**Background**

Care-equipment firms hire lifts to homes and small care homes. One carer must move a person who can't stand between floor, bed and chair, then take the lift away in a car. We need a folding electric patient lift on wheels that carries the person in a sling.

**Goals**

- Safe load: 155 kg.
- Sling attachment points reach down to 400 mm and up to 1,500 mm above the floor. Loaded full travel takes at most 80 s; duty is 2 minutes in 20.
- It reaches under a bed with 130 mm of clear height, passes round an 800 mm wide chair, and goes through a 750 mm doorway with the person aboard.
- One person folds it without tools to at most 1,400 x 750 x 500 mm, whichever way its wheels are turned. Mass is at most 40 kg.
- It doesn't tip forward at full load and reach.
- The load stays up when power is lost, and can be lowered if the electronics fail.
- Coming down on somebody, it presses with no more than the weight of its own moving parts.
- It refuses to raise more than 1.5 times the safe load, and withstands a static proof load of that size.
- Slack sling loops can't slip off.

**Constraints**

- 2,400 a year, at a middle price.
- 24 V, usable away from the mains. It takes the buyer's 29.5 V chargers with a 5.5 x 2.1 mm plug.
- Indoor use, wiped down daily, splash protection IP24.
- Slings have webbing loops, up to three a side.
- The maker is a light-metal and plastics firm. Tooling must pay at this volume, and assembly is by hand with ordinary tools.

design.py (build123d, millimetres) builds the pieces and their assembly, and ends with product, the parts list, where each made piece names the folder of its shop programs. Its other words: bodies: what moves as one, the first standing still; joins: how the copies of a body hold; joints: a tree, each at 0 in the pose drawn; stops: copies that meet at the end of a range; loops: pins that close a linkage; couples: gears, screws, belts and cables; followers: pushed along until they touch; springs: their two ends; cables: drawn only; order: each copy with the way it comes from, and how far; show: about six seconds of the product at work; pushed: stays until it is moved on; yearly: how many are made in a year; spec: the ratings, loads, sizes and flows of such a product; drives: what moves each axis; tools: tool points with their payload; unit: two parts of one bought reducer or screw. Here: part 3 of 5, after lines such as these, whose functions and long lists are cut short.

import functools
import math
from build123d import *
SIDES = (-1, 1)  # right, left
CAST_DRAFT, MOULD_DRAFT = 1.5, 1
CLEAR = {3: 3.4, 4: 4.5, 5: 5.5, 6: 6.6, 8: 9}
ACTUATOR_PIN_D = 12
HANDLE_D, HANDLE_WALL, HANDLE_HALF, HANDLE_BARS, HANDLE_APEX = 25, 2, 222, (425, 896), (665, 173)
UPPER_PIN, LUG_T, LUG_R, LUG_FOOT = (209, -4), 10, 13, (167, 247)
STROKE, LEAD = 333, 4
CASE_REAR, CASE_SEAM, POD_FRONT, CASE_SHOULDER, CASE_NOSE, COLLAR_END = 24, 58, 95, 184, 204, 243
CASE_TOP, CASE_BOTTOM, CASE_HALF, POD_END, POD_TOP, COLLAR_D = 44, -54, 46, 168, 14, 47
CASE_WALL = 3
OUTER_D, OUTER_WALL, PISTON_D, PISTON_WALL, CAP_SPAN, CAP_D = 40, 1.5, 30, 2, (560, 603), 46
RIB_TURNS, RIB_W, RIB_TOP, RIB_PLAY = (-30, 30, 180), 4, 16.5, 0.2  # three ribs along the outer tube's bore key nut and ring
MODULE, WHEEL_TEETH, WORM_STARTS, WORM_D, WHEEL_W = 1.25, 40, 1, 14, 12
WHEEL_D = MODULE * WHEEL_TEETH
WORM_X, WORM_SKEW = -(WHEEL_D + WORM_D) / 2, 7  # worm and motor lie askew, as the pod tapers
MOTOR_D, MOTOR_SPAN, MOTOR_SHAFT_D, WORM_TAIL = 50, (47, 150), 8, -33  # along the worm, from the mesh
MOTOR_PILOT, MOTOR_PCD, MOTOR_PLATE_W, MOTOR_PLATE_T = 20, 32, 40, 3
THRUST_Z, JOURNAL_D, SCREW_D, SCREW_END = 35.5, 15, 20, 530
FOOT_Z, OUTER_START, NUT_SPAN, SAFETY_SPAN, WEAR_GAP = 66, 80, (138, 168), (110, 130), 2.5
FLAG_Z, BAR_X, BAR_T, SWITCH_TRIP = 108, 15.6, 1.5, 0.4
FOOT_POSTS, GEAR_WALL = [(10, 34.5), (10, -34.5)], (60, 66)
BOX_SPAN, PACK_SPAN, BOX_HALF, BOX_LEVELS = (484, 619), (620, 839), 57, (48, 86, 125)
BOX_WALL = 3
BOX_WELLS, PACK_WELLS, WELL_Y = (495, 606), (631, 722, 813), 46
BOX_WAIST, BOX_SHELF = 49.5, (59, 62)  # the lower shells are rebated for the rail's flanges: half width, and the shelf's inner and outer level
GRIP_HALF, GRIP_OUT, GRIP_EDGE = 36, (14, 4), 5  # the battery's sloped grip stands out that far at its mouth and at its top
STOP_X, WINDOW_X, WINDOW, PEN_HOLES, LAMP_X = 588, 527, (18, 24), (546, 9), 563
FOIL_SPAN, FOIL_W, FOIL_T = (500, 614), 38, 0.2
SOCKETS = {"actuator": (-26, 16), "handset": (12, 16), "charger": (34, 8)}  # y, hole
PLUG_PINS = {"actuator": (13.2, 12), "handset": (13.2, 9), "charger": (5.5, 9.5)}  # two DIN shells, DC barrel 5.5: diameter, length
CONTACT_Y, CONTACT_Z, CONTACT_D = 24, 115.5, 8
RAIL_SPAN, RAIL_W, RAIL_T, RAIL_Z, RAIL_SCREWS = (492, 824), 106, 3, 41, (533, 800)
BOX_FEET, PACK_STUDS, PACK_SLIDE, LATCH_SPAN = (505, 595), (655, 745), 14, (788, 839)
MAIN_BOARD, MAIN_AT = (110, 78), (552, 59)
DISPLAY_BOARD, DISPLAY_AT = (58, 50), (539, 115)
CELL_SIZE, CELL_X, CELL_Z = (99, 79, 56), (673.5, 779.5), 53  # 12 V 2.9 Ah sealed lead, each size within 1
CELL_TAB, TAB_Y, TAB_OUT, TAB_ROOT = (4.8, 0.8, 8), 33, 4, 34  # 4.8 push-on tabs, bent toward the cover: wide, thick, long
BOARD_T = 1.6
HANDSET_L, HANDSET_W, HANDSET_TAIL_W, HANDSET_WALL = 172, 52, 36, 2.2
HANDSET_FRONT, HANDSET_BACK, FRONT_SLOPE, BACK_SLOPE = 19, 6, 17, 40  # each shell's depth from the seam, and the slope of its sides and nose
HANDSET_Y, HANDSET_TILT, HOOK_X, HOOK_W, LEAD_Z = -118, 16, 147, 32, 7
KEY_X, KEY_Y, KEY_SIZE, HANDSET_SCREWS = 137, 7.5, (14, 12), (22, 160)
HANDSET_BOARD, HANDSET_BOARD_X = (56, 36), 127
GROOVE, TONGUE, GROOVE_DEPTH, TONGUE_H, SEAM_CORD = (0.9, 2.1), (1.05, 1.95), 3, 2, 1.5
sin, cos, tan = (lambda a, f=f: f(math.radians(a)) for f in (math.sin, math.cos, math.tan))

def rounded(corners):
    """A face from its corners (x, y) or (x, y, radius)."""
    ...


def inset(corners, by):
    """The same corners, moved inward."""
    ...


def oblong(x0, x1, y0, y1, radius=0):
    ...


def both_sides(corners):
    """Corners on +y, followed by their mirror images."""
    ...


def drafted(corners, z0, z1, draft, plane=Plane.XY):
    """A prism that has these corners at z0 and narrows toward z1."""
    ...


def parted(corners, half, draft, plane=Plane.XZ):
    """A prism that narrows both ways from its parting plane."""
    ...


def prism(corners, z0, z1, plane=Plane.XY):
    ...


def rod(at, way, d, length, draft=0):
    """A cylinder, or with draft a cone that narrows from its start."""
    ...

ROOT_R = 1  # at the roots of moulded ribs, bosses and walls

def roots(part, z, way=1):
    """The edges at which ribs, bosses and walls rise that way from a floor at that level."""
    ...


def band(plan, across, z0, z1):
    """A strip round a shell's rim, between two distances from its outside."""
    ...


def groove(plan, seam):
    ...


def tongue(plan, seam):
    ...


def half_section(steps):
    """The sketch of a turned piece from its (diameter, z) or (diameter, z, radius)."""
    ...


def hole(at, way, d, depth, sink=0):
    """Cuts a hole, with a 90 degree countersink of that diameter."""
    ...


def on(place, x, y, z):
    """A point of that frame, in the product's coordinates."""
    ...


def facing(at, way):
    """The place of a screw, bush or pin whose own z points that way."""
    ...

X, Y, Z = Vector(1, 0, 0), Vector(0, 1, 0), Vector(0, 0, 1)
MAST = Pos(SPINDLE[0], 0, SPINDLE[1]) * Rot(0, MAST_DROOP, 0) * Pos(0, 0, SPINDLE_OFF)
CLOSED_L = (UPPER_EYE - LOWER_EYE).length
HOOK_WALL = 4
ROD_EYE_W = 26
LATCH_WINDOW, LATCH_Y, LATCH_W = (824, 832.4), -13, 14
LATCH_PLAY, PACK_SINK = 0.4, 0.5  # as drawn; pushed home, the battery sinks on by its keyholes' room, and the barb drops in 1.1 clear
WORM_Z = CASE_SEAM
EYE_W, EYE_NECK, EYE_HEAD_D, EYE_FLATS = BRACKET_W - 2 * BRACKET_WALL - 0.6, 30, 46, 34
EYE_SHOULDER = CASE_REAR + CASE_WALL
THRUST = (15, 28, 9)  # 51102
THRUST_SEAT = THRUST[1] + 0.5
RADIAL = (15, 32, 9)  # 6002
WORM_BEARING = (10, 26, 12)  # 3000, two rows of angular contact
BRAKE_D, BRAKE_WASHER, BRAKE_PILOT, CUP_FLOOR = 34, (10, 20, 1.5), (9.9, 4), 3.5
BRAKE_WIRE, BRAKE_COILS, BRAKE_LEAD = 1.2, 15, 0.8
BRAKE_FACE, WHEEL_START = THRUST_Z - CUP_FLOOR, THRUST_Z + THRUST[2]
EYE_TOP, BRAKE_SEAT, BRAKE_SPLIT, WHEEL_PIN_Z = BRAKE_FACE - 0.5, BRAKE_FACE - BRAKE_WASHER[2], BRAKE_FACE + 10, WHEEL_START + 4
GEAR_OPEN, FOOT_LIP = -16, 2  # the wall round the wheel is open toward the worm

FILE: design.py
REAR_EYE = [(0, -13), (EYE_NECK - 8, -13), (EYE_NECK, -9), (EYE_NECK, EYE_SHOULDER), (EYE_HEAD_D, EYE_SHOULDER), (EYE_HEAD_D, EYE_TOP), (0, EYE_TOP)]


def make_rear_eye():
    """Takes the screw's thrust straight to the lower pin, and the housing's torque by its head's flats."""
    with BuildPart() as eye:
        revolve(half_section(REAR_EYE), Axis.Z)
        hole((0, 0, EYE_TOP), -Z, BRAKE_WASHER[1] + 0.1, EYE_TOP - BRAKE_SEAT)
        hole((0, 0, BRAKE_SEAT), -Z, BRAKE_WASHER[0], BRAKE_PILOT[1])
        for side in SIDES:
            add(prism(oblong(-EYE_NECK, EYE_NECK, side * EYE_W / 2, side * EYE_NECK), -20, EYE_SHOULDER), mode=Mode.SUBTRACT)
            add(prism(oblong(-EYE_NECK, EYE_NECK, side * EYE_FLATS / 2, side * EYE_NECK), EYE_SHOULDER, EYE_TOP), mode=Mode.SUBTRACT)
        hole((0, -EYE_W / 2, 0), Y, ACTUATOR_PIN_D, EYE_W + 1)
    return eye.part


BRAKE_CUP = [(0, BRAKE_FACE - BRAKE_PILOT[1]), (BRAKE_PILOT[0] - 1, BRAKE_FACE - BRAKE_PILOT[1]), (BRAKE_PILOT[0], BRAKE_FACE - BRAKE_PILOT[1] + 0.5), (BRAKE_PILOT[0], BRAKE_FACE),
             (BRAKE_D - 2, BRAKE_FACE), (BRAKE_D, BRAKE_FACE + 1), (BRAKE_D, BRAKE_SPLIT - BRAKE_LEAD), (BRAKE_D - BRAKE_LEAD, BRAKE_SPLIT), (0, BRAKE_SPLIT)]


def make_brake_cup():
    """Seats the thrust bearing, and is the wrap spring's second hub."""
    with BuildPart() as cup:
        revolve(half_section(BRAKE_CUP), Axis.Z)
        hole((0, 0, BRAKE_SPLIT), -Z, THRUST_SEAT, BRAKE_SPLIT - THRUST_Z)
    return cup.part


def make_thrust_washer(upper):
    """The thrust bearing's housing washer, or its shaft washer with the caged balls."""
    bore, outside, high = THRUST
    with BuildPart() as washer:
        revolve(half_section(oblong(bore, outside - 0.5, high - 2.6, high) if upper else oblong(bore + 1, outside, 0, 2.6)), Axis.Z)
        if upper:
            revolve(half_section([(bore + 2, 3.9), (outside - 2, 3.9), (outside - 2, 5.1), (bore + 8.5, 5.1), (bore + 8.5, high - 2),
                                  (bore + 4.5, high - 2), (bore + 4.5, 5.1), (bore + 2, 5.1)]), Axis.Z)
            revolve(half_section(oblong(bore + 4.5, bore + 8.5, 2.6, 4)), Axis.Z)
    return washer.part


WHEEL_RIM_D, WHEEL_SPAN = WHEEL_D + 3 * MODULE, (WORM_Z - WHEEL_W / 2, WORM_Z + WHEEL_W / 2)
WORM_HALF, WORM_NECK, WORM_HUB_D, WORM_SOCKET = 10, 12, 16, 14
WORM_END, WORM_SET = MOTOR_SPAN[0] - 4, MOTOR_SPAN[0] - 11
WORM_SHOULDER = WORM_TAIL + WORM_BEARING[2]


def make_worm_wheel():
    """The wheel of a bought set, a throated bronze rim on a hard steel hub, drawn to its pitch face"""
    skirt = BRAKE_SPLIT + 0.2
    with BuildPart() as wheel:
        revolve(half_section([(JOURNAL_D, WHEEL_START), (THRUST_SEAT, WHEEL_START), (THRUST_SEAT, skirt), (BRAKE_D - BRAKE_LEAD, skirt), (BRAKE_D, skirt + BRAKE_LEAD),
                              (BRAKE_D, WHEEL_SPAN[0]), (WHEEL_RIM_D, WHEEL_SPAN[0]), (WHEEL_RIM_D, WHEEL_SPAN[1]), (WHEEL_D - 10, WHEEL_SPAN[1]), (WHEEL_D - 10, WORM_Z, 2),
                              (20, WORM_Z, 2), (20, FOOT_Z), (JOURNAL_D, FOOT_Z)]), Axis.Z)
        with Locations((0, 0, WORM_Z)):
            Torus(-WORM_X, WORM_D / 2 + 0.1, mode=Mode.SUBTRACT)
        hole((0, -BRAKE_D / 2, WHEEL_PIN_Z), Y, 5, BRAKE_D + 1)
    return wheel.part


def make_worm():
    """The hardened and ground worm of that set, drawn to its pitch diameter"""
    with BuildPart() as worm:
        revolve(half_section([(0, WORM_TAIL), (WORM_BEARING[0] - 0.6, WORM_TAIL), (WORM_BEARING[0], WORM_TAIL + 0.3), (WORM_BEARING[0], WORM_SHOULDER), (WORM_NECK, WORM_SHOULDER),
                              (WORM_NECK, -WORM_HALF), (WORM_D, -WORM_HALF), (WORM_D, WORM_HALF), (WORM_NECK, WORM_HALF), (WORM_NECK, WORM_HALF + 7),
                              (WORM_HUB_D, WORM_HALF + 7), (WORM_HUB_D, WORM_END), (0, WORM_END)]), Axis.Z)
        hole((0, 0, WORM_END), -Z, MOTOR_SHAFT_D, WORM_SOCKET)
        hole((WORM_HUB_D / 2, 0, WORM_SET), -X, 4, 6)
    return worm.part


MOTOR_HOLES, MOTOR_TAP = [side * MOTOR_PCD / 2 for side in SIDES], 7


def make_motor():
    long = MOTOR_SPAN[1] - MOTOR_SPAN[0]
    with BuildPart() as motor:
        revolve(half_section([(8.1, -3), (MOTOR_PILOT, -3), (MOTOR_PILOT, 0), (MOTOR_D, 0, 2), (MOTOR_D, long, 3),
                              (8.1, long), (8.1, long - 12), (35, long - 12), (35, 10), (8.1, 10)]), Axis.Z)
        for x in (-14, 14):
            add(prism(oblong(x - 2.4, x + 2.4, -0.4, 0.4), long, long + 5))
        for y in MOTOR_HOLES:
            hole((0, y, 0), Z, 4, MOTOR_TAP)
    return motor.part


def make_motor_plate():
    """Stands between the housing's floor and roof, and takes the motor's torque.."""
    with BuildPart() as plate:
        with BuildSketch():
            add(rounded(oblong(-MOTOR_PLATE_W / 2, MOTOR_PLATE_W / 2, EYE_SHOULDER + 0.3 - WORM_Z, POD_FRONT - CASE_WALL - 0.3 - WORM_Z, 3)))
            Circle(MOTOR_PILOT / 2 + 0.2, mode=Mode.SUBTRACT)
            with Locations(*[(0, y) for y in MOTOR_HOLES]):
                Circle(CLEAR[4] / 2, mode=Mode.SUBTRACT)
        extrude(amount=MOTOR_PLATE_T)
    return plate.part


def make_motor_rotor():
    long, nose = MOTOR_SPAN[1] - MOTOR_SPAN[0], WORM_END - WORM_SOCKET + 1 - MOTOR_SPAN[0]
    with BuildPart() as rotor:
        revolve(half_section([(0, nose), (8, nose), (8, 10.1), (34, 10.1), (34, long - 30), (16, long - 30),
                              (16, long - 12.1), (8, long - 12.1), (8, long - 1), (0, long - 1)]), Axis.Z)
        add(prism(oblong(3.5, 5, -4, 4), nose, -5), mode=Mode.SUBTRACT)
    return rotor.part


def make_brake_spring():
    """Square wire without legs, half on the cup and half on the wheel's hub, which it grips by 2.5 on the diameter."""
    with BuildPart() as spring:
        revolve(half_section(oblong(BRAKE_D, BRAKE_D + 2 * BRAKE_WIRE, 0, BRAKE_COILS * BRAKE_WIRE)), Axis.Z)
    return spring.part


def make_lead_screw():
    """The collar on its end keeps the nut on, and centres the screw in the piston tube.."""
    with BuildPart() as screw:
        revolve(half_section([(0, THRUST_Z + 4), (JOURNAL_D, THRUST_Z + 4), (JOURNAL_D, FOOT_Z + RADIAL[2]), (SCREW_D, FOOT_Z + RADIAL[2]),
                              (SCREW_D, SCREW_END - 5), (PISTON_BORE - 0.8, SCREW_END - 5), (PISTON_BORE - 0.8, SCREW_END - 1.5), (PISTON_BORE - 4, SCREW_END), (0, SCREW_END)]), Axis.Z)
        hole((0, -JOURNAL_D / 2, WHEEL_PIN_Z), Y, 5, JOURNAL_D + 1)
    return screw.part


OUTER_BORE, PISTON_BORE, BAR_W, DOG_W = OUTER_D - 2 * OUTER_WALL, PISTON_D - 2 * PISTON_WALL, 6, 12
NUT_D, NUT_LAND, NUT_PILOT, NUT_BORE = 29, 9, 20, SCREW_D + 0.2
SAFETY_D, SAFETY_COLLAR, SAFETY_WASHER, FINGER_W = 26, (30, 2), (20.5, 25, 1), 8
NUT_TAIL, DOG_Z = SAFETY_SPAN[1] + SAFETY_WASHER[2] + WEAR_GAP, SAFETY_SPAN[1] - SAFETY_COLLAR[1]


def rib_ways(z0, z1, play=RIB_PLAY, draft=0):
    """The room that the outer tube's ribs take in what slides along them."""
    way = oblong(RIB_TOP - play, OUTER_D, -RIB_W / 2 - play, RIB_W / 2 + play)
    return [Rot(0, 0, turn) * (drafted(way, z0, z1, -draft) if draft else prism(way, z0, z1)) for turn in RIB_TURNS]


def make_drive_nut():
    """The outer tube's ribs keep it from turning all along its stroke. It only pushes: the piston tube stands loose on its shoulder.."""
    (low, high), land = NUT_SPAN, OUTER_BORE - 0.4
    finger = [(SAFETY_D + 0.4, DOG_Z), (land, DOG_Z), (land, low), (SAFETY_COLLAR[0] + 0.6, low), (SAFETY_COLLAR[0] + 0.6, SAFETY_SPAN[1]), (SAFETY_D + 0.4, SAFETY_SPAN[1])]
    with BuildPart() as nut:
        revolve(half_section(finger), Axis.Z)
        Box(FINGER_W, OUTER_D, 2 * high, mode=Mode.INTERSECT)
        revolve(half_section([(NUT_BORE, NUT_TAIL), (SAFETY_D, NUT_TAIL), (SAFETY_D, low), (land, low), (land, low + NUT_LAND), (NUT_D, low + NUT_LAND),
                              (NUT_D, high - NUT_LAND), (land, high - NUT_LAND), (land, high), (PISTON_BORE - 0.5, high),
                              (PISTON_BORE - 0.5, high + NUT_PILOT - 4), (PISTON_BORE - 4, high + NUT_PILOT), (NUT_BORE, high + NUT_PILOT)]), Axis.Z)
        add([prism(oblong(BAR_X - 0.15, 20, -BAR_W / 2 - 0.15, BAR_W / 2 + 0.15), low, high), *rib_ways(low, high)], mode=Mode.SUBTRACT)
    return nut.part


def make_safety_nut():
    """It runs unloaded, held by the drive nut's two dogs in its thin collar. A failed drive nut sinks on to it, and the dogs drop out under the collar.
    Its washer's friction then holds it while lowering, but it turns with the screw while lifting: the load comes down and will not rise again.."""
    (low, high), collar = SAFETY_SPAN, SAFETY_COLLAR[0]
    with BuildPart() as nut:
        revolve(half_section([(NUT_BORE, low), (SAFETY_D, low), (SAFETY_D, DOG_Z), (collar, DOG_Z), (collar, high), (NUT_BORE, high)]), Axis.Z)
        add([prism(oblong(-FINGER_W / 2 - 0.15, FINGER_W / 2 + 0.15, side * 12.2, side * collar), DOG_Z, high) for side in SIDES], mode=Mode.SUBTRACT)
    return nut.part


OUTER_END, TUBE_SLOT, TUBE_SLOT_HALF = CAP_SPAN[1] - 12, FLAG_Z + 8, BAR_W / 2 + 0.2


@functools.cache
def outer_section():
    """Two of its three ribs are also the channel in which the switch bar lies.."""
    with BuildSketch() as section:
        Circle(OUTER_D / 2)
        Circle(OUTER_BORE / 2, mode=Mode.SUBTRACT)
        add([Rot(0, 0, turn) * rounded(oblong(RIB_TOP, OUTER_BORE / 2 + 0.5, -RIB_W / 2, RIB_W / 2, 0.5)) for turn in RIB_TURNS])
    return section.sketch.face()


def make_outer_tube():
    with BuildPart() as tube:
        extrude(Plane.XY.offset(OUTER_START) * outer_section(), OUTER_END - OUTER_START, dir=Z)
        add(prism(oblong(-TUBE_SLOT_HALF, TUBE_SLOT_HALF, OUTER_START - 10, TUBE_SLOT, TUBE_SLOT_HALF - 0.01), 10, 30, Plane.YZ),
            mode=Mode.SUBTRACT)  # for the switch bar's flag and the tube foot's key
    return tube.part


ROD_EYE_BACK, ROD_EYE_SLOT, ROD_EYE_SPIGOT, ROD_EYE_BORE = 24, 19, 18, 16
ROD_THREAD, ROD_RELIEF, PISTON_TAP = (27, 1), (25.4, 2), ROD_EYE_SPIGOT + 2  # M27 x 1, tightened against the tube's faced end
PISTON_END = CLOSED_L - ROD_EYE_BACK
RING_GROOVE = (PISTON_D - 1, NUT_SPAN[1] + NUT_PILOT + 3, NUT_SPAN[1] + NUT_PILOT + 15)  # diameter, from, to
RING_FLAT, GUIDE_FLAT = OUTER_BORE / 2 - 0.9, OUTER_BORE / 2  # flats that sink the mouldings' gates


def make_piston_tube():
    with BuildPart() as tube:
        revolve(half_section(oblong(PISTON_BORE, PISTON_D, NUT_SPAN[1], PISTON_END)), Axis.Z)
        revolve(half_section(oblong(RING_GROOVE[0], OUTER_D, *RING_GROOVE[1:])), Axis.Z, mode=Mode.SUBTRACT)
        hole((0, 0, PISTON_END), -Z, ROD_THREAD[0], PISTON_TAP)
    return tube.part


def make_piston_ring():
    """A split ring that guides the tube when it lifts off the nut, and keeps it from being pulled out.
    The ribs key it, and its gap spans the two between which the switch bar lies, so that it cannot reach the bar.."""
    bore, low, high = RING_GROOVE
    flank = Pos(0, RIB_W / 2 + RIB_PLAY)
    gap = both_sides([tuple(on(Rot(0, 0, RIB_TURNS[1]) * flank, x, 0, 0))[:2] for x in (RIB_TOP / 2, OUTER_D)])
    with BuildPart() as ring:
        revolve(half_section([(bore + 0.05, low + 0.15), (OUTER_BORE - 0.4, low + 0.15), (OUTER_BORE - 0.7, high - 0.15), (bore + 0.3, high - 0.15)]), Axis.Z)
        add(drafted(oblong(-OUTER_D, OUTER_D, -OUTER_D, -RING_FLAT), low, high, -0.6), mode=Mode.SUBTRACT)
        add([drafted(gap, low, high, -0.6), rib_ways(low, high, draft=0.6)[2]], mode=Mode.SUBTRACT)
    return ring.part


ROD_EYE_TAIL = -ROD_EYE_BACK - ROD_EYE_SPIGOT
ROD_EYE = [(0, ROD_EYE_TAIL), (ROD_THREAD[0] - 2, ROD_EYE_TAIL), (ROD_THREAD[0], ROD_EYE_TAIL + 1),
           (ROD_THREAD[0], -ROD_EYE_BACK), (PISTON_D, -ROD_EYE_BACK), (PISTON_D, 14, 8), (0, 14)]
ROD_EYE_NECK = (PISTON_D - 3, 2 - ROD_EYE_BACK, 4.5 - ROD_EYE_BACK)  # diameter, from, to


def make_rod_eye():
    with BuildPart() as eye:
        revolve(half_section(ROD_EYE), Axis.Z)
        revolve(half_section(oblong(ROD_EYE_NECK[0], OUTER_D, *ROD_EYE_NECK[1:])), Axis.Z, mode=Mode.SUBTRACT)
        add(prism(oblong(-20, 20, -LUG_T / 2 - 1.3, LUG_T / 2 + 0.3), -ROD_EYE_SLOT, 20), mode=Mode.SUBTRACT)
        for side in SIDES:
            add(prism(oblong(-20, 20, side * ROD_EYE_W / 2, side * 20), -12, 20), mode=Mode.SUBTRACT)
        hole((0, -ROD_EYE_W / 2, 0), Y, ACTUATOR_PIN_D, ROD_EYE_W + 1)
        revolve(half_section(oblong(ROD_RELIEF[0], OUTER_D, -ROD_EYE_BACK - ROD_RELIEF[1], -ROD_EYE_BACK)), Axis.Z, mode=Mode.SUBTRACT)
        hole((0, 0, ROD_EYE_TAIL), Z, ROD_EYE_BORE, ROD_EYE_SPIGOT - 3)
    return eye.part


WIPER, TUBE_SEAT, BEARING_SEAT = (PISTON_D, 40, 5), OUTER_D + 0.1, RADIAL[1] - 0.05
WIPER_Z = CAP_SPAN[1] - WIPER[2]
TUBE_CAP = [(TUBE_SEAT + 0.55, CAP_SPAN[0]), (CAP_D, CAP_SPAN[0]), (CAP_D - 1, CAP_SPAN[1], 1.5), (WIPER[1], CAP_SPAN[1]), (WIPER[1] - 0.1, WIPER_Z),
            (PISTON_D + 1, WIPER_Z), (PISTON_D + 1, CAP_SPAN[1] - 7), (OUTER_D - 1.6, CAP_SPAN[1] - 7), (OUTER_D - 1.4, OUTER_END), (TUBE_SEAT, OUTER_END)]


def make_tube_cap():
    with BuildPart() as cap:
        revolve(half_section(TUBE_CAP), Axis.Z)
    return cap.part


GUIDE = [(PISTON_D + 0.2, OUTER_END - 16), (OUTER_BORE - 0.4, OUTER_END - 16), (OUTER_BORE - 0.1, OUTER_END), (OUTER_D - 1.7, OUTER_END),
         (OUTER_D - 1.8, CAP_SPAN[1] - 7), (PISTON_D + 0.6, CAP_SPAN[1] - 7)]


def make_guide_bush():
    with BuildPart() as bush:
        revolve(half_section(GUIDE), Axis.Z)
        add([*rib_ways(OUTER_END, GUIDE[0][1], draft=0.6), drafted(oblong(GUIDE_FLAT, OUTER_D, -OUTER_D, OUTER_D), OUTER_END, CAP_SPAN[1], -0.6)], mode=Mode.SUBTRACT)
    return bush.part


SWITCH = (19.8, 10.2, 6.4, 9.5)  # subminiature microswitch: long, high, thick, between its holes
SWITCH_FOOT, SWITCH_OFF, SWITCH_TAB, SWITCH_PITCH = 2.9, 2.5, 6.4, 8  # holes over its foot, middle from its plunger, tabs' length and place
SWITCH_X, SWITCH_GAP, SWITCH_WALL, SWITCH_SET = 24, 3.5, 4, 2.8  # the wall's wide holes let each switch be set
FOOT_T, FOOT_TOP, SWITCH_BASE = 3, OUTER_START + 13, SWITCH_GAP + SWITCH[1]
SWITCH_HALF, SWITCH_SEAT, SWITCH_TOP = 12, FOOT_TOP + 0.5, FLAG_Z + 16
SWITCH_HOLES = [(y * SWITCH[3] / 2 - way * SWITCH_OFF, FLAG_Z + way * (SWITCH_BASE - SWITCH_FOOT)) for way in SIDES for y in SIDES]
SWITCH_FACE, SWITCH_BACK = SWITCH_X + SWITCH[2], SWITCH_X + SWITCH[2] + SWITCH_WALL


@functools.cache
def tube_foot_moulding():
    """The tube foot before its seats are milled."""
    seat = FOOT_Z + RADIAL[2]
    with BuildPart() as foot:
        revolve(half_section([(GEAR_WALL[0] - 5, FOOT_Z), (GEAR_WALL[0] - 4.8, FOOT_Z - FOOT_LIP), (GEAR_WALL[0] - 0.3, FOOT_Z - FOOT_LIP), (GEAR_WALL[0] - 0.1, FOOT_Z)]), Axis.Z)
        add(prism(oblong(GEAR_OPEN + 1, CASE_TOP, -CASE_HALF, CASE_HALF), FOOT_Z - FOOT_LIP, FOOT_Z), mode=Mode.INTERSECT)
        add(drafted(both_sides([(36, 14, 3), (10, 43, 7), (GEAR_OPEN, 28, 4)]), FOOT_Z, FOOT_Z + FOOT_T, 2))
        revolve(half_section([(0, FOOT_Z), (OUTER_D + 6, FOOT_Z), (OUTER_D + 5, FOOT_TOP), (0, FOOT_TOP)]), Axis.Z)
        fillet(roots(foot.part, FOOT_Z + FOOT_T), ROOT_R)
        add(drafted(oblong(SWITCH_FACE - 0.7, SWITCH_BACK + 0.7, -SWITCH_HALF, SWITCH_HALF), FOOT_Z + 1, SWITCH_TOP, 0.5))
        revolve(half_section([(0, FOOT_Z), (RADIAL[1] - 0.6, FOOT_Z), (RADIAL[1] - 0.9, seat), (26, seat), (26.1, seat + 2.5),
                              (OUTER_BORE - 0.1, seat + 2.5), (OUTER_BORE, OUTER_START), (TUBE_SEAT, OUTER_START),
                              (TUBE_SEAT + 0.4, FOOT_TOP), (0, FOOT_TOP)]), Axis.Z, mode=Mode.SUBTRACT)
        add(drafted(oblong(OUTER_BORE / 2 - 0.5, OUTER_D / 2 + 1, 0.05 - TUBE_SLOT_HALF, TUBE_SLOT_HALF - 0.05), seat + 2, FOOT_TOP, 0.55))  # keys the tube by its slot
        revolve(half_section([(RADIAL[1] + 4.6, FOOT_Z), (OUTER_D + 1.6, FOOT_Z), (OUTER_D + 1.3, seat), (RADIAL[1] + 4.9, seat)]), Axis.Z, mode=Mode.SUBTRACT)
        for x, y in FOOT_POSTS:
            hole((x, y, FOOT_Z), Z, 3.9, FOOT_T + 0.1)
    return foot.part


def make_tube_foot():
    """Holds the screw's ball bearing, the outer tube's end and the two limit switches.."""
    with BuildPart() as foot:
        add(tube_foot_moulding())
        hole((0, 0, FOOT_Z), Z, BEARING_SEAT, RADIAL[2])
        for x0, x1 in ((SWITCH_FACE - 2, SWITCH_FACE), (SWITCH_BACK, SWITCH_BACK + 2)):
            add(prism(oblong(x0, x1, -SWITCH_HALF, SWITCH_HALF), SWITCH_SEAT, SWITCH_TOP), mode=Mode.SUBTRACT)
        for y, z in SWITCH_HOLES:
            hole((SWITCH_FACE, y, z), X, SWITCH_SET, SWITCH_WALL + 1)
    return foot.part


BAR_R, FLAG_X, FLAG_W, FLAG_EARS = 1.5, SWITCH_X + 5.5, 10, OUTER_D / 2 + 0.3  # the flag is wider than the outer tube's slot, and cannot fall inward
DOG_PLAY = 0.05
BAR_DOGS = (NUT_SPAN[0] + SWITCH_TRIP - DOG_PLAY, NUT_SPAN[1] + STROKE - SWITCH_TRIP + DOG_PLAY)


def make_switch_bar():
    """The nut meets its two shoulders at the ends of the stroke, and its flag works the limit switches.."""
    high = BAR_DOGS[1]
    with BuildPart() as bar:
        with BuildSketch(Plane.XZ):
            add(rounded([(BAR_X, FLAG_Z - BAR_T / 2, BAR_R + BAR_T), (FLAG_X, FLAG_Z - BAR_T / 2), (FLAG_X, FLAG_Z + BAR_T / 2),
                         (BAR_X + BAR_T, FLAG_Z + BAR_T / 2, BAR_R), (BAR_X + BAR_T, high + 10), (BAR_X, high + 10)]))
        extrude(amount=BAR_W / 2, both=True)
        for z, way in zip(BAR_DOGS, SIDES):
            add(prism([(-DOG_W / 2, z), (DOG_W / 2, z), (DOG_W / 2, z + way * 4), (BAR_W / 2, z + way * 10), (-BAR_W / 2, z + way * 10), (-DOG_W / 2, z + way * 4)],
                      BAR_X, BAR_X + BAR_T, Plane.YZ))
        add(prism(oblong(FLAG_EARS, FLAG_X, -FLAG_W / 2, FLAG_W / 2), FLAG_Z - BAR_T / 2, FLAG_Z + BAR_T / 2))
    return bar.part


PLUNGER_D, PLUNGER_SET = 2, 0.2  # both plungers press on the flag and centre the bar
FLAG_PLAY = SWITCH_GAP - BAR_T / 2
PLUNGER_TRAVEL, PLUNGER_PRESSED = FLAG_PLAY + PLUNGER_SET, SWITCH_TRIP + PLUNGER_SET


def make_limit_switch():
    """Its plunger points along +z, toward the flag at the origin."""
    long, _, thick, holes = SWITCH
    with BuildPart() as switch:
        add(prism(oblong(-thick / 2, thick / 2, SWITCH_OFF - long / 2, SWITCH_OFF + long / 2, 0.8), -SWITCH_BASE, -SWITCH_GAP))
        hole((0, 0, -SWITCH_GAP), -Z, PLUNGER_D + 0.1, 2 + PLUNGER_TRAVEL)
        for side in SIDES:
            y = SWITCH_OFF + side * SWITCH_PITCH
            add(prism(oblong(-1.4, 1.4, y - 0.25, y + 0.25), -SWITCH_BASE - SWITCH_TAB, -SWITCH_BASE))
            hole((-thick / 2, SWITCH_OFF + side * holes / 2, SWITCH_FOOT - SWITCH_BASE), X, 2.35, thick + 1)
    return switch.part


def make_switch_plunger():
    with BuildPart() as plunger:
        add(rod((0, 0, -SWITCH_GAP - 2), Z, PLUNGER_D, PLUNGER_TRAVEL + 2))
    return plunger.part


# ---------------------------------------------------------------- control box and battery, in the mast's coordinates

BOX_FLOOR, BOX_SEAM, BOX_TOP = BOX_LEVELS
RAIL_TOP = RAIL_Z + RAIL_T
SMALL_SCREW, SMALL_PILOT, SMALL_CLEAR = 2.9, 2.3, 3.2
RECESS = (6, 25)  # leads the fingers into the battery's grip: depth, half width
MAIN_HOLES = [(MAIN_AT[0] + x * (MAIN_BOARD[0] / 2 - 4), y * (MAIN_BOARD[1] / 2 - 4)) for x in SIDES for y in SIDES]
DISPLAY_HOLES = [(DISPLAY_AT[0] + x * (DISPLAY_BOARD[0] / 2 - 4), y * (DISPLAY_BOARD[1] / 2 - 4)) for x in SIDES for y in SIDES]
STOP_HOLE, LENS_T, KEY_HOLE, LAMP_D = 16.2, 1, 10, 3
SOCKET_SEAL, SEAL_SQUEEZE = 1.25, 0.25  # a rubber collar round each socket, which the two shells squeeze
FOIL_Z, FOIL_PLAN = BOX_TOP - FOIL_T, oblong(*FOIL_SPAN, -FOIL_W / 2, FOIL_W / 2, 2)
BOX_PLAN = oblong(*BOX_SPAN, -BOX_HALF, BOX_HALF, 6)
PACK_PLAN = both_sides([(PACK_SPAN[0], BOX_HALF, 6), (PACK_SPAN[1], BOX_HALF, 6), (PACK_SPAN[1], RECESS[1]), (PACK_SPAN[1] - RECESS[0], RECESS[1], 3)])
CONTACT_X, CONTACT_FACE, CONTACT_FLANGE = BOX_SPAN[1] + 0.5, -0.95, (CONTACT_D + 3, 0.9)  # between control box and battery, and the wall from there
PLUG_L, SOCKET_L = 38, {name: max(22, deep + 2) for name, (_, deep) in PLUG_PINS.items()}


@functools.cache
def box_form(span, way, under=0):
    """The upper (1) or lower (-1) shell's body; the upper one has bevelled long edges, the lower one is rebated."""
    plan = inset(oblong(*span, -BOX_HALF, BOX_HALF, 6), under)
    far = BOX_LEVELS[1 + way] - way * under
    with BuildPart() as form:
        add(drafted(plan, BOX_SEAM - way * bool(under), far, MOULD_DRAFT))
        if way > 0:
            for side in SIDES:
                add(prism([(side * (BOX_HALF - 26), far + 1), (side * (BOX_HALF + 4), far - 4.3), (side * (BOX_HALF + 4), far + 1)], span[0] - 1, span[1] + 1, Plane.YZ),
                    mode=Mode.SUBTRACT)
        fillet([e for e in form.edges() if way * (e.center().Z - far) > -6
                and not (e.geom_type == GeomType.LINE and abs(e.center().Y) < BOX_HALF - 10 and e.length > 100)], max(4 - under, 1.5))
        if way < 0:
            half = [(BOX_WAIST - 0.15, BOX_FLOOR, 4.5), (BOX_WAIST, BOX_SHELF[0], 0.6),
                    *((BOX_HALF + 0.1 + (z - BOX_SEAM) * tan(MOULD_DRAFT), z, r) for z, r in ((BOX_SHELF[1], 4.8), (BOX_SEAM + 10, 0)))]
            add(prism(inset([*half, *((-c[0], *c[1:]) for c in reversed(half))], under), span[0] - 1, span[1] + 1, Plane.YZ), mode=Mode.INTERSECT)
    return form.part


def tapered(low, z0, high, z1):
    """A body between two plans with like corners."""
    return Solid.make_loft([(Pos(0, 0, z) * rounded(corners)).outer_wire() for corners, z in ((low, z0), (high, z1))], ruled=True)


def grip_plan(z, under=0):
    """The grip's half width and its face's x, at that level."""
    part = (z - BOX_SEAM) / (BOX_TOP - BOX_SEAM)
    return GRIP_HALF - under - (z - BOX_SEAM) * tan(2), PACK_SPAN[1] - under + GRIP_OUT[0] + part * (GRIP_OUT[1] - GRIP_OUT[0])


def grip_form():
    levels = (BOX_SEAM, BOX_TOP - 0.5)
    low, high = (oblong(PACK_SPAN[1] - 16, x, -half, half, GRIP_EDGE + 0.5) for half, x in map(grip_plan, levels))
    with BuildPart() as grip:
        add(tapered(low, levels[0], high, levels[1]))
        fillet(grip.edges().group_by(Axis.Z)[-1], GRIP_EDGE)
    return grip.part


def grip_pocket():
    """The room for the fingers, under the grip and open toward the rail."""
    levels, plans = (BOX_SEAM - 0.5, BOX_TOP - 1.7 * BOX_WALL), []
    for z, radius in zip(levels, (2.5, 0.9)):
        (half, x), draft = grip_plan(z, BOX_WALL), (z - BOX_SEAM) * tan(0.6)
        wall, y = PACK_SPAN[1] + draft, RECESS[1] - draft
        plans.append(both_sides([(wall - RECESS[0], y, 3), (wall, y), (wall, half, 0.9), (x, half, radius)]))
    return tapered(plans[0], levels[0], plans[1], levels[1])


def recess(way, grow=0):
    """The finger recess through the upper (1) or lower (-1) shell, or its wall."""
    plan = inset(oblong(PACK_SPAN[1] - RECESS[0], PACK_SPAN[1] + 12, -RECESS[1], RECESS[1], 3), -grow)
    return drafted(plan, BOX_SEAM - 2 * way, BOX_LEVELS[1 + way] + way, -0.6)


def well_places(xs):
    return [(x, side * WELL_Y) for x in xs for side in SIDES]


def wells(xs):
    return [rod((x, y, BOX_TOP), -Z, 6.8, BOX_TOP - BOX_SEAM - 3, 0.6) + rod((x, y, BOX_TOP), -Z, SMALL_CLEAR, BOX_TOP - BOX_SEAM) for x, y in well_places(xs)]


def notch(at, d, length, lip=0):
    """A round way along x through a seam; it goes straight on down through a tongue or lap that deep."""
    way = rod(at, X, d, length)
    return way + Pos(at) * prism(oblong(0, length, -d / 2, d / 2), -lip, 0) if lip else way

def socket_notches(lip=0):
    return [notch((BOX_SPAN[0] - 2, y, BOX_SEAM), d + 2 * (SOCKET_SEAL - SEAL_SQUEEZE), BOX_WALL + 4, lip) for y, d in SOCKETS.values()]


def contact_holes(x, length=8):
    return [rod((x - 4, side * CONTACT_Y, CONTACT_Z), X, CONTACT_D, length) for side in SIDES]


def contact_seats(length=4):
    """The battery's sockets lie flush with its end face."""
    return [rod((CONTACT_X - CONTACT_FACE + CONTACT_FLANGE[1], side * CONTACT_Y, CONTACT_Z), -X, CONTACT_FLANGE[0] + 0.2, length) for side in SIDES]


WINDOW_PLAN = oblong(WINDOW_X - WINDOW[0] / 2, WINDOW_X + WINDOW[0] / 2, -WINDOW[1] / 2, WINDOW[1] / 2, 1)
FOIL_HOLES = [(STOP_X, 0, STOP_HOLE), (LAMP_X, 0, LAMP_D + 0.15)]


def control_cover_openings():
    """The keys' holes lie under the foil."""
    through = [rod((x, y, BOX_TOP + 1), -Z, d, BOX_WALL + 1.5) for x, y, d in [*FOIL_HOLES, *((PEN_HOLES[0], side * PEN_HOLES[1], KEY_HOLE) for side in SIDES)]]
    window = prism(WINDOW_PLAN, BOX_TOP - BOX_WALL - 0.5, BOX_TOP)
    lens = prism(inset(WINDOW_PLAN, -2), FOIL_Z - LENS_T, BOX_TOP + 1)
    return [*wells(BOX_WELLS), prism(inset(FOIL_PLAN, -0.3), FOIL_Z, BOX_TOP + 1).fuse(*through, window, lens)]


def make_front_foil():
    """Self-adhesive: it seals the lens's rim, and the two keys are pressed through it."""
    with BuildPart() as foil:
        with BuildSketch():
            add(rounded(FOIL_PLAN))
            add(rounded(WINDOW_PLAN), mode=Mode.SUBTRACT)
            for x, y, d in FOIL_HOLES:
                with Locations((x, y)):
                    Circle(d / 2, mode=Mode.SUBTRACT)
        extrude(amount=FOIL_T)
    return foil.part


def make_light_pipe():
    """Bonded in, which seals its hole."""
    with BuildPart() as pipe:
        revolve(half_section([(0, -6), (LAMP_D, -6), (LAMP_D, 0), (LAMP_D + 0.8, 0), (LAMP_D + 0.8, 0.4, 0.3), (0, 0.4)]), Axis.Z)
    return pipe.part


def pillar(x, y, z0, z1, d):
    """A boss that grows from its free end at z0 to the wall at z1."""
    return rod((x, y, z0), Z * (z1 - z0), d, abs(z1 - z0), -0.6)


def pilot(x, y, z, way, depth=10, d=SMALL_PILOT):
    return rod((x, y, z), Z * way, d + 0.1, depth, 0.5)


def make_control_cover():
    with BuildPart() as cover:
        add(box_form(BOX_SPAN, 1))
        add(box_form(BOX_SPAN, 1, BOX_WALL), mode=Mode.SUBTRACT)
        add([tongue(BOX_PLAN, BOX_SEAM), *(pillar(x, y, BOX_SEAM, BOX_TOP - 3.1, 9.4) for x, y in well_places(BOX_WELLS))])
        add([pillar(x, y, DISPLAY_AT[1] + BOARD_T, BOX_TOP - 1, 5.4) for x, y in DISPLAY_HOLES])
        add([pilot(x, y, DISPLAY_AT[1] + BOARD_T, 1, 6.4, 1.8) for x, y in DISPLAY_HOLES], mode=Mode.SUBTRACT)
        add([*control_cover_openings(), *socket_notches(TONGUE_H), *contact_holes(BOX_SPAN[1] - 1)], mode=Mode.SUBTRACT)
    return cover.part


def skids(span):
    """Two ribs under a lower shell that lie on the rail."""
    return [drafted(oblong(span[0] + 10, span[1] - 16, side * 23.5 - 1, side * 23.5 + 1), BOX_FLOOR + 1, RAIL_TOP, MOULD_DRAFT) for side in SIDES]


PILOT_DEEP, BOSS_CORE = 14, (3.8, 22)


def boss_cores(xs):
    """The lower shells' screw bosses are cored out from behind.."""
    return [rod((x, y, BOX_FLOOR), Z, *BOSS_CORE, 0.6) for x, y in well_places(xs)]


def control_base_openings():
    return [rod((x, 0, RAIL_TOP - 1), Z, CLEAR[3], 9) for x in BOX_FEET]


def make_control_base():
    floor = BOX_FLOOR + 1
    with BuildPart() as room:
        add(box_form(BOX_SPAN, -1, BOX_WALL))
        add([rod((x, 0, floor + 3), -Z, 11, floor + 3 - RAIL_TOP - BOX_WALL, 3) for x in BOX_FEET])
        add([*(pillar(x, y, BOX_SEAM, floor, 6) for x, y in well_places(BOX_WELLS)), *(pillar(x, y, MAIN_AT[1], floor, 6) for x, y in MAIN_HOLES)], mode=Mode.SUBTRACT)
    with BuildPart() as base:
        add(box_form(BOX_SPAN, -1))
        add([*skids(BOX_SPAN), *(rod((x, 0, floor), -Z, 16, floor - RAIL_TOP, 3) for x in BOX_FEET)])
        add(room.part, mode=Mode.SUBTRACT)
        add([*(pilot(x, y, BOX_SEAM, -1, PILOT_DEEP) for x, y in well_places(BOX_WELLS)), *(pilot(x, y, MAIN_AT[1], -1, 8.6) for x, y in MAIN_HOLES)], mode=Mode.SUBTRACT)
        add([*control_base_openings(), *boss_cores(BOX_WELLS), *socket_notches(), groove(BOX_PLAN, BOX_SEAM)], mode=Mode.SUBTRACT)
    return base.part


CELL_TOP, CELL_GAP = CELL_Z + CELL_SIZE[2], CELL_X[1] - CELL_X[0] - CELL_SIZE[0]
CELL_RESTS = [x + side * 30 for x in CELL_X for side in SIDES]
# Squeezed foam over and between the cells takes up their tolerance and their swelling
TOP_FOAM, GAP_FOAM = (25, 28, BOX_TOP - BOX_WALL - CELL_TOP), (CELL_GAP, 40, 40)


def make_battery_cover():
    with BuildPart() as cover:
        add([box_form(PACK_SPAN, 1), grip_form()])
        add([box_form(PACK_SPAN, 1, BOX_WALL) - recess(1, BOX_WALL), grip_pocket()], mode=Mode.SUBTRACT)
        fillet(roots(cover.part, BOX_TOP - BOX_WALL, -1), ROOT_R)
        add([tongue(PACK_PLAN, BOX_SEAM), *(pillar(x, y, BOX_SEAM, BOX_TOP - 3.1, 9.4) for x, y in well_places(PACK_WELLS))])
        add([*wells(PACK_WELLS), *contact_holes(PACK_SPAN[0] + 1), *contact_seats()], mode=Mode.SUBTRACT)
    return cover.part


STUD_SEAT, INSERT = RAIL_Z + 5.9, (4, 6)
LATCH_T, LATCH_BARB, LATCH_ROOT, LATCH_TAB = 2, 1.3, 24, 22  # the short leaf takes 6 N to lift
LATCH_SCREWS, LATCH_SCREW, LATCH_CLEAR = (LATCH_SPAN[0] + 6, LATCH_SPAN[0] + 20), (2.2, 6.5), 2.5
VENT_AT, VENT_HOLE, VENT = (820, 10), 4, (12, 0.3)  # a membrane inside the floor lets out the cells' hydrogen: diameter, thickness


def battery_base_holes():
    """For the vent, the studs' inserts and the latch's screws.."""
    return [rod((*VENT_AT, BOX_FLOOR - 1), Z, VENT_HOLE, BOX_WALL + 2), *(rod((x, 0, STUD_SEAT), Z, INSERT[0] + 1, CELL_Z - STUD_SEAT) for x in PACK_STUDS), *(pilot(x, LATCH_Y, BOX_FLOOR, 1, CELL_Z - BOX_FLOOR, 1.75) for x in LATCH_SCREWS)]


def make_battery_base():
    floor = BOX_FLOOR + 1
    with BuildPart() as room:
        add(box_form(PACK_SPAN, -1, BOX_WALL))
        add([recess(-1, BOX_WALL), *(pillar(x, y, BOX_SEAM, floor, 6) for x, y in well_places(PACK_WELLS))], mode=Mode.SUBTRACT)
        ribs = [drafted(oblong(x - 0.8, x + 0.8, -14, 14), CELL_Z, floor, -0.5) for x in CELL_RESTS]
        ribs += [drafted(oblong(x - 0.8, x + 0.8, side * (CELL_SIZE[1] / 2 + 0.6), side * BOX_HALF), CELL_Z + 16, floor, -0.5) for x in CELL_X for side in SIDES]
        bosses = [*(rod((x, 0, floor), Z, 9, CELL_Z - floor, 2) for x in PACK_STUDS), *(pillar(x, LATCH_Y, CELL_Z, floor, 5.5) for x in LATCH_SCREWS)]
        add([*ribs, *bosses], mode=Mode.SUBTRACT)
    with BuildPart() as base:
        add(box_form(PACK_SPAN, -1))
        add([room.part, recess(-1)], mode=Mode.SUBTRACT)
        fillet(roots(base.part, BOX_FLOOR + BOX_WALL), ROOT_R)
        add([*skids(PACK_SPAN), *(rod((x, 0, floor), -Z, 9, floor - STUD_SEAT, 2) for x in PACK_STUDS)])
        add(drafted(oblong(LATCH_SPAN[0] - 1.9, LATCH_SPAN[0] - 0.1, -23, LATCH_Y + LATCH_W / 2), floor, BOX_FLOOR - LATCH_T, MOULD_DRAFT))  # takes the latch's push
        add([groove(PACK_PLAN, BOX_SEAM), *battery_base_holes(), *boss_cores(PACK_WELLS), *(pilot(x, y, BOX_SEAM, -1, PILOT_DEEP) for x, y in well_places(PACK_WELLS))], mode=Mode.SUBTRACT)
    return base.part


@functools.cache
def latch_moulding():
    x0, x1 = LATCH_SPAN
    under, barb, top = RAIL_TOP, LATCH_WINDOW[1] - LATCH_PLAY, BOX_FLOOR + LATCH_TAB
    side_view = [(x0, BOX_FLOOR), (x0, BOX_FLOOR - LATCH_T), (x0 + LATCH_ROOT, BOX_FLOOR - LATCH_T), (barb - 5, under),
                 (barb - 1, RAIL_TOP - LATCH_BARB), (barb, RAIL_TOP - LATCH_BARB), (barb, under), (x1, under, 3),
                 (x1, top), (x1 - LATCH_T, top), (x1 - LATCH_T, under + LATCH_T, 1), (barb - 8, under + LATCH_T), (x0 + LATCH_ROOT, BOX_FLOOR)]
    return parted(side_view, LATCH_W / 2, 0.6)


def make_battery_latch():
    """A leaf that is screwed under the battery. Its barb drops into the rail's window."""
    with BuildPart() as latch:
        add(latch_moulding())
        for x in LATCH_SCREWS:
            hole((x, 0, BOX_FLOOR), -Z, LATCH_CLEAR, LATCH_T + 1)
    return latch.part


def make_lens():
    long, wide = WINDOW
    with BuildPart() as lens:
        add(prism(oblong(-long / 2 - 1.9, long / 2 + 1.9, -wide / 2 - 1.9, wide / 2 + 1.9, 3), 0, LENS_T))
    return lens.part


def board(size, holes, d):
    with BuildPart() as bare:
        add(prism(oblong(-size[0] / 2, size[0] / 2, -size[1] / 2, size[1] / 2), 0, BOARD_T))
        add([rod((x, y, -1), Z, d, 4) for x, y in holes], mode=Mode.SUBTRACT)
    return bare.part


def make_main_board():
    return board(MAIN_BOARD, [(x - MAIN_AT[0], y) for x, y in MAIN_HOLES], SMALL_CLEAR)


def make_display_board():
    return board(DISPLAY_BOARD, [(x - DISPLAY_AT[0], y) for x, y in DISPLAY_HOLES], 2.7)


def make_display():
    with BuildPart() as display:
        add(prism(oblong(-WINDOW[0] / 2 - 2, WINDOW[0] / 2 + 2, -WINDOW[1] / 2 - 3, WINDOW[1] / 2 + 3), 0, 5))
    return display.part


def make_stop_switch():
    """A 16 mm panel switch; the panel's face is z = 0."""
    with BuildPart() as switch:
        revolve(half_section([(10.1, 5), (27, 5, 1), (29, 0), (16, 0), (16, -14), (14.5, -14), (14.5, -28), (0, -28), (0, -8), (10.1, -8)]), Axis.Z)
        for y in (-4, 4):
            add(prism(oblong(-1.4, 1.4, y - 0.3, y + 0.3), -33, -28))
    return switch.part


def make_stop_button():
    with BuildPart() as button:
        revolve(half_section([(0, -4), (10, -4), (10, 9), (30, 9, 0.8), (28.5, 23.2, 1.5), (23, 23.2), (22, 22.6), (0, 23.6)]), Axis.Z)
        with PolarLocations(16, 18):
            Cylinder(2, 30, align=(Align.CENTER, Align.CENTER, Align.MIN), mode=Mode.SUBTRACT)
    return button.part


def make_socket(name):
    """A socket whose groove lies in the seam's notch; its mouth looks along -z."""
    d, (bore, deep) = SOCKETS[name][1], PLUG_PINS[name]
    with BuildPart() as socket:
        revolve(half_section([(bore, -1.2), (d + 4, -1.2), (d + 4, 0), (d, 0), (d, BOX_WALL + 0.3), (d + 4, BOX_WALL + 0.3),
                              (d + 4, BOX_WALL + 2), (d, BOX_WALL + 2), (d, SOCKET_L[name]), (0, SOCKET_L[name]), (0, deep), (bore, deep)]), Axis.Z)
    return socket.part


def make_socket_seal(name):
    return make_ring(SOCKETS[name][1], SOCKETS[name][1] + 2 * SOCKET_SEAL, BOX_WALL)


def make_plug(name):
    """A moulded plug with a ribbed sleeve."""
    pin, long = PLUG_PINS[name]
    ribs = [point for k in range(4) for point in ((13 - 1.5 * k, -20 - 4.5 * k), (13 - 1.5 * k, -22.5 - 4.5 * k), (6.5, -22.5 - 4.5 * k), (6.5, -24.5 - 4.5 * k))]
    with BuildPart() as plug:
        revolve(half_section([(0, long - 1.2), (pin, long - 1.2), (pin, -1.2), (16, -1.2), (15, -20), *ribs, (0, -PLUG_L)]), Axis.Z)
    return plug.part


CONTACT_BACK, CONTACT_PIN, CONTACT_SLEEVE, CONTACT_RECESS = CONTACT_FACE - BOX_WALL - 0.17, (4, 13), 5.6, 3
SOCKET_MOUTH = CONTACT_FACE - 0.05
CONTACT_THREAD, CONTACT_TAILS = -11.5, (-14, -18)  # the pin's and the socket's ends


def make_contact_pin():
    """A 4 mm panel pin; z = 0 lies between control box and battery, its wall toward -z."""
    (d, long), (flange, thick) = CONTACT_PIN, CONTACT_FLANGE
    with BuildPart() as pin:
        revolve(half_section([(0, CONTACT_TAILS[0]), (5, CONTACT_TAILS[0]), (5, CONTACT_THREAD), (CONTACT_D, CONTACT_THREAD), (CONTACT_D, CONTACT_FACE), (flange, CONTACT_FACE),
                              (flange, CONTACT_FACE + thick), (d, CONTACT_FACE + thick), (d, long - 1), (d - 1, long), (0, long)]), Axis.Z)
    return pin.part


def make_contact_socket():
    """The brass sleeve of an insulated 4 mm socket: it begins well behind the mouth, where nothing flat can reach it."""
    front, floor = SOCKET_MOUTH - CONTACT_RECESS, -CONTACT_PIN[1] - 2
    with BuildPart() as sleeve:
        revolve(half_section([(0, CONTACT_TAILS[1]), (CONTACT_SLEEVE, CONTACT_TAILS[1]), (CONTACT_SLEEVE, front), (CONTACT_PIN[0], front), (CONTACT_PIN[0], floor), (0, floor)]), Axis.Z)
    return sleeve.part


def make_contact_insulator():
    (flange, thick), front = CONTACT_FLANGE, SOCKET_MOUTH - CONTACT_RECESS
    with BuildPart() as body:
        revolve(half_section([(CONTACT_SLEEVE, CONTACT_TAILS[0]), (CONTACT_D, CONTACT_TAILS[0]), (CONTACT_D, CONTACT_FACE - thick), (flange, CONTACT_FACE - thick), (flange, SOCKET_MOUTH),
                              (CONTACT_PIN[0] + 2, SOCKET_MOUTH), (CONTACT_PIN[0] + 0.3, SOCKET_MOUTH - 1.2), (CONTACT_PIN[0] + 0.3, front), (CONTACT_SLEEVE, front)]), Axis.Z)
    return body.part


def make_cell():
    long, wide, high = CELL_SIZE
    tab_w, tab_t, tab_l = CELL_TAB
    near, far = TAB_OUT - tab_t / 2, TAB_OUT + tab_t / 2
    tab = [(0, 0), (far, 0, 2 * tab_t), (far, tab_l + 2), (near, tab_l + 2), (near, tab_t, tab_t), (0, tab_t)]
    with BuildPart() as cell:
        add(prism(oblong(-long / 2, long / 2, -wide / 2, wide / 2, 2), 0, high))
        add([Pos(long / 2, side * TAB_Y, TAB_ROOT) * prism(tab, -tab_w / 2, tab_w / 2, Plane.XZ) for side in SIDES])
    return cell.part


RECEPTACLE = (3.8, 7.4, 19)


def make_receptacle():
    """An insulated 4.8 receptacle, crimped on its wire; its mouth is z = 0."""
    (thick, wide, long), (tab_w, tab_t, tab_l) = RECEPTACLE, CELL_TAB
    with BuildPart() as receptacle:
        add(prism(oblong(-thick / 2, thick / 2, -wide / 2, wide / 2, 1), 0, tab_l + 2))
        add(rod((0, 0, 0), Z, thick, long))
        add(prism(oblong(0.02 - tab_t / 2, tab_t / 2 - 0.02, -tab_w / 2, tab_w / 2), 0, tab_l), mode=Mode.SUBTRACT)
    return receptacle.part


def make_foam(long, wide, high):
    with BuildPart() as foam:
        Box(long, wide, high, align=(Align.CENTER, Align.CENTER, Align.MIN))
    return foam.part


FUSE_SIZE = (12, 24, 1.6)  # a strap in the link between the cells, glued on one of them


def make_pack_fuse():
    wide, long, thick = FUSE_SIZE
    with BuildPart() as fuse:
        add(prism(oblong(-wide / 2, wide / 2, -long / 2, long / 2), 0, thick))
        for side in SIDES:
            add(prism(oblong(-2.5, 2.5, side * long / 2, side * (long / 2 + 6)), thick - 0.4, thick))
    return fuse.part


# ---------------------------------------------------------------- handset

HANDSET_PLAN = both_sides([(0, HANDSET_TAIL_W / 2, 4), (80, HANDSET_W / 2, 200), (HANDSET_L, HANDSET_W / 2, 4)])
HANDSET_ROOF = HANDSET_FRONT - HANDSET_WALL
HANDSET_BOARD_Z, HANDSET_POSTS = HANDSET_ROOF - 7.85, (HANDSET_BOARD_X - 24, HANDSET_BOARD_X + 24)
LAP, LAP_H, KEYPAD_BEAD = (1.2, HANDSET_WALL), 1.6, 0.3  # the shells are cemented in a lap, and a bead on the keypad seals its windows
LEAD_NECK, LEAD_SLOT_LEAN = 7, 5  # the lead's sleeve lies in a slot of the front, which a tongue of the back closes


def handset_plan(z, slope, under):
    """The outline at that distance from the seam: sides and nose slope, the tail is nearly square."""
    sides = inset(HANDSET_PLAN, under + abs(z) * tan(slope))
    return [(under + abs(z) * tan(MOULD_DRAFT) if x < HANDSET_L / 4 else x, y, max(c[2] - under, 1.6)) for (x, y, _), c in zip(sides, HANDSET_PLAN)]


def handset_form(way, under=0):
    """The front (1) or back (-1) shell's body. The back has an upright rim for the lap."""
    deep, slope, rim = (HANDSET_FRONT, FRONT_SLOPE, 0) if way > 0 else (HANDSET_BACK, BACK_SLOPE, LAP_H + 0.4)
    levels = [(0, 0, slope), *([(rim, rim, 3)] if rim else []), (deep - under, deep - under - rim, slope)]
    with BuildPart() as form:
        add(Solid.make_loft([(Pos(0, 0, way * z) * rounded(handset_plan(run, lean, under))).outer_wire() for z, run, lean in levels], ruled=True))
        fillet(form.edges().group_by(Axis.Z)[-1 if way > 0 else 0], 1 if under else 2)
    return form.part


def key_outline(side, play=0):
    return inset(oblong(KEY_X - KEY_SIZE[0] / 2, KEY_X + KEY_SIZE[0] / 2, side * KEY_Y - KEY_SIZE[1] / 2, side * KEY_Y + KEY_SIZE[1] / 2, 2), play)


def key_windows():
    return [prism(key_outline(side), HANDSET_ROOF - 0.5, HANDSET_FRONT + 1) for side in SIDES]


def lead_slot(play=0, foot=-LAP_H):
    """Seen from the tail."""
    r = LEAD_NECK / 2
    top, low = ((r - play) / cos(LEAD_SLOT_LEAN) + (LEAD_Z - z) * tan(LEAD_SLOT_LEAN) for z in (LEAD_Z + r, foot))
    return [(-low, foot), (low, foot), (top, LEAD_Z + r, r - 0.01 - play), (-top, LEAD_Z + r, r - 0.01 - play)]


def lead_notch():
    return prism(lead_slot(), -2, HANDSET_WALL + 2, Plane.YZ)


def lead_tongue():
    with BuildPart() as closer:
        add(prism(lead_slot(0.1, -1), 0, HANDSET_WALL, Plane.YZ))
        add(drafted(oblong(0, HANDSET_WALL, -LEAD_NECK, LEAD_NECK), -1, LEAD_Z - 1, MOULD_DRAFT), mode=Mode.INTERSECT)
        add(rod((-1, 0, LEAD_Z), X, LEAD_NECK, HANDSET_WALL + 2), mode=Mode.SUBTRACT)
    return closer.part


def handset_wells():
    return [rod((x, 0, -HANDSET_BACK - 1), Z, 6.4, HANDSET_BACK - 1.5, 0.6) + rod((x, 0, -HANDSET_BACK), Z, SMALL_CLEAR, HANDSET_BACK) for x in HANDSET_SCREWS]


def make_handset_front():
    roof, seat = HANDSET_FRONT - 1, HANDSET_BOARD_Z + BOARD_T
    with BuildPart() as front:
        add(handset_form(1))
        add(handset_form(1, HANDSET_WALL), mode=Mode.SUBTRACT)
        add(band(HANDSET_PLAN, LAP, -LAP_H, 0))
        add([*(pillar(x, 0, 0, roof, 6) for x in HANDSET_SCREWS), *(pillar(x, 0, seat, roof, 5) for x in HANDSET_POSTS)])
        add([*(pilot(x, 0, 0, 1, HANDSET_ROOF - 1) for x in HANDSET_SCREWS), *(pilot(x, 0, seat, 1, 6, 1.8) for x in HANDSET_POSTS)], mode=Mode.SUBTRACT)
        add([*key_windows(), lead_notch()], mode=Mode.SUBTRACT)
    return front.part


def make_handset_back():
    with BuildPart() as back:
        add(handset_form(-1))
        add(handset_form(-1, HANDSET_WALL), mode=Mode.SUBTRACT)
        add([pillar(x, 0, 0, 1 - HANDSET_BACK, 9.4) for x in HANDSET_SCREWS])
        add([*handset_wells(), band(HANDSET_PLAN, (LAP[0] - 0.1, LAP[1] + 0.4), -LAP_H - 0.2, 0) - prism(lead_slot(0.1, -LAP_H - 1), 0, HANDSET_WALL, Plane.YZ)], mode=Mode.SUBTRACT)
        add(lead_tongue())
    return back.part


KEYPAD_PLAN = inset(oblong(KEY_X - KEY_SIZE[0] / 2, KEY_X + KEY_SIZE[0] / 2, -KEY_Y - KEY_SIZE[1] / 2, KEY_Y + KEY_SIZE[1] / 2, 0.5), -3)


def make_keypad():
    foot = HANDSET_BOARD_Z + BOARD_T
    with BuildPart() as keypad:
        add(drafted(KEYPAD_PLAN, foot, HANDSET_ROOF, 2))
        add(drafted(inset(KEYPAD_PLAN, 1.2), foot, HANDSET_ROOF - 1, 2), mode=Mode.SUBTRACT)
        add([band(KEYPAD_PLAN, (0.4, 1.4), HANDSET_ROOF, HANDSET_ROOF + KEYPAD_BEAD), *(drafted(key_outline(side, 0.2), HANDSET_ROOF, HANDSET_FRONT + 0.3, 2) for side in SIDES)])
    return keypad.part


def make_handset_board():
    return board(HANDSET_BOARD, [(x - HANDSET_BOARD_X, 0) for x in HANDSET_POSTS], 2.7)


HOOK_BACK, HOOK_MOUTH, HOOK_BARB = HANDLE_D / 2 + HOOK_WALL, -12, (-4.5, 1)  # from the tube's axis; the barb's place and height
HOOK_FLARE = 42


def make_handset_hook():
    """A square hook, cemented to the handset's back; its flared jaw springs over the handle's tube, about whose axis it is drawn."""
    r, barb = HANDLE_D / 2 + 0.05, HOOK_BARB[1] - HANDLE_D / 2
    lip = barb + (HOOK_MOUTH - HOOK_BARB[0]) * tan(HOOK_FLARE)
    outside = [(HOOK_MOUTH, HOOK_BACK), (HOOK_BACK, HOOK_BACK, 1.5), (HOOK_BACK, -HOOK_BACK, 6), (0, -HOOK_BACK, 6), (HOOK_BARB[0] + 1, barb - HOOK_WALL, 2),
               (HOOK_MOUTH + HOOK_WALL * sin(HOOK_FLARE), lip - HOOK_WALL * cos(HOOK_FLARE), 1)]
    inside = [(HOOK_MOUTH, lip, 1), (HOOK_BARB[0], barb, 2), (0, -r, 6), (r, -r, 3), (r, r, 1), (HOOK_MOUTH, r, 1)]
    with BuildPart() as hook:
        add(parted([*outside, *inside], HOOK_W / 2, 0.5))
    return hook.part


SLEEVE_L = 26


def make_lead_sleeve():
    ribs = [point for k in range(4) for point in ((7 + 0.6 * k, 4 * k - SLEEVE_L), (7 + 0.6 * k, 4 * k + 2.5 - SLEEVE_L), (5.4, 4 * k + 2.5 - SLEEVE_L), (5.4, 4 * k + 4 - SLEEVE_L))]
    with BuildPart() as sleeve:
        revolve(half_section([(0, -SLEEVE_L), *ribs, (9.4, 16 - SLEEVE_L), (10, 0), (LEAD_NECK, 0), (LEAD_NECK, HANDSET_WALL + 0.3), (10, HANDSET_WALL + 0.3),
                              (10, HANDSET_WALL + 2.5), (0, HANDSET_WALL + 2.5)]), Axis.Z)
    return sleeve.part


# The handset's lead, as it lies over the handle; it is coiled between these fractions of its length
PLUG_AT = {name: MAST * facing((BOX_SPAN[0], y, BOX_SEAM), X) for name, (y, _) in SOCKETS.items()}
COIL_PATH = [(840, -119, 282), (782, -120, 284), (731, -122, 299), (678, -124, 327), (643, -126, 352), (608, -128, 373),
             (582, -130, 379), (554, -132, 362), (538, -134, 308), (531, -134, 253), (532, -128, 226),
             (538, -112, 228), (541, -106, 281), (543, -102, 334), (549, -98, 390), (553, -80, 407), (562, -35, 404), (578, 5, 394)]
COILED = (0.08, 0.83)
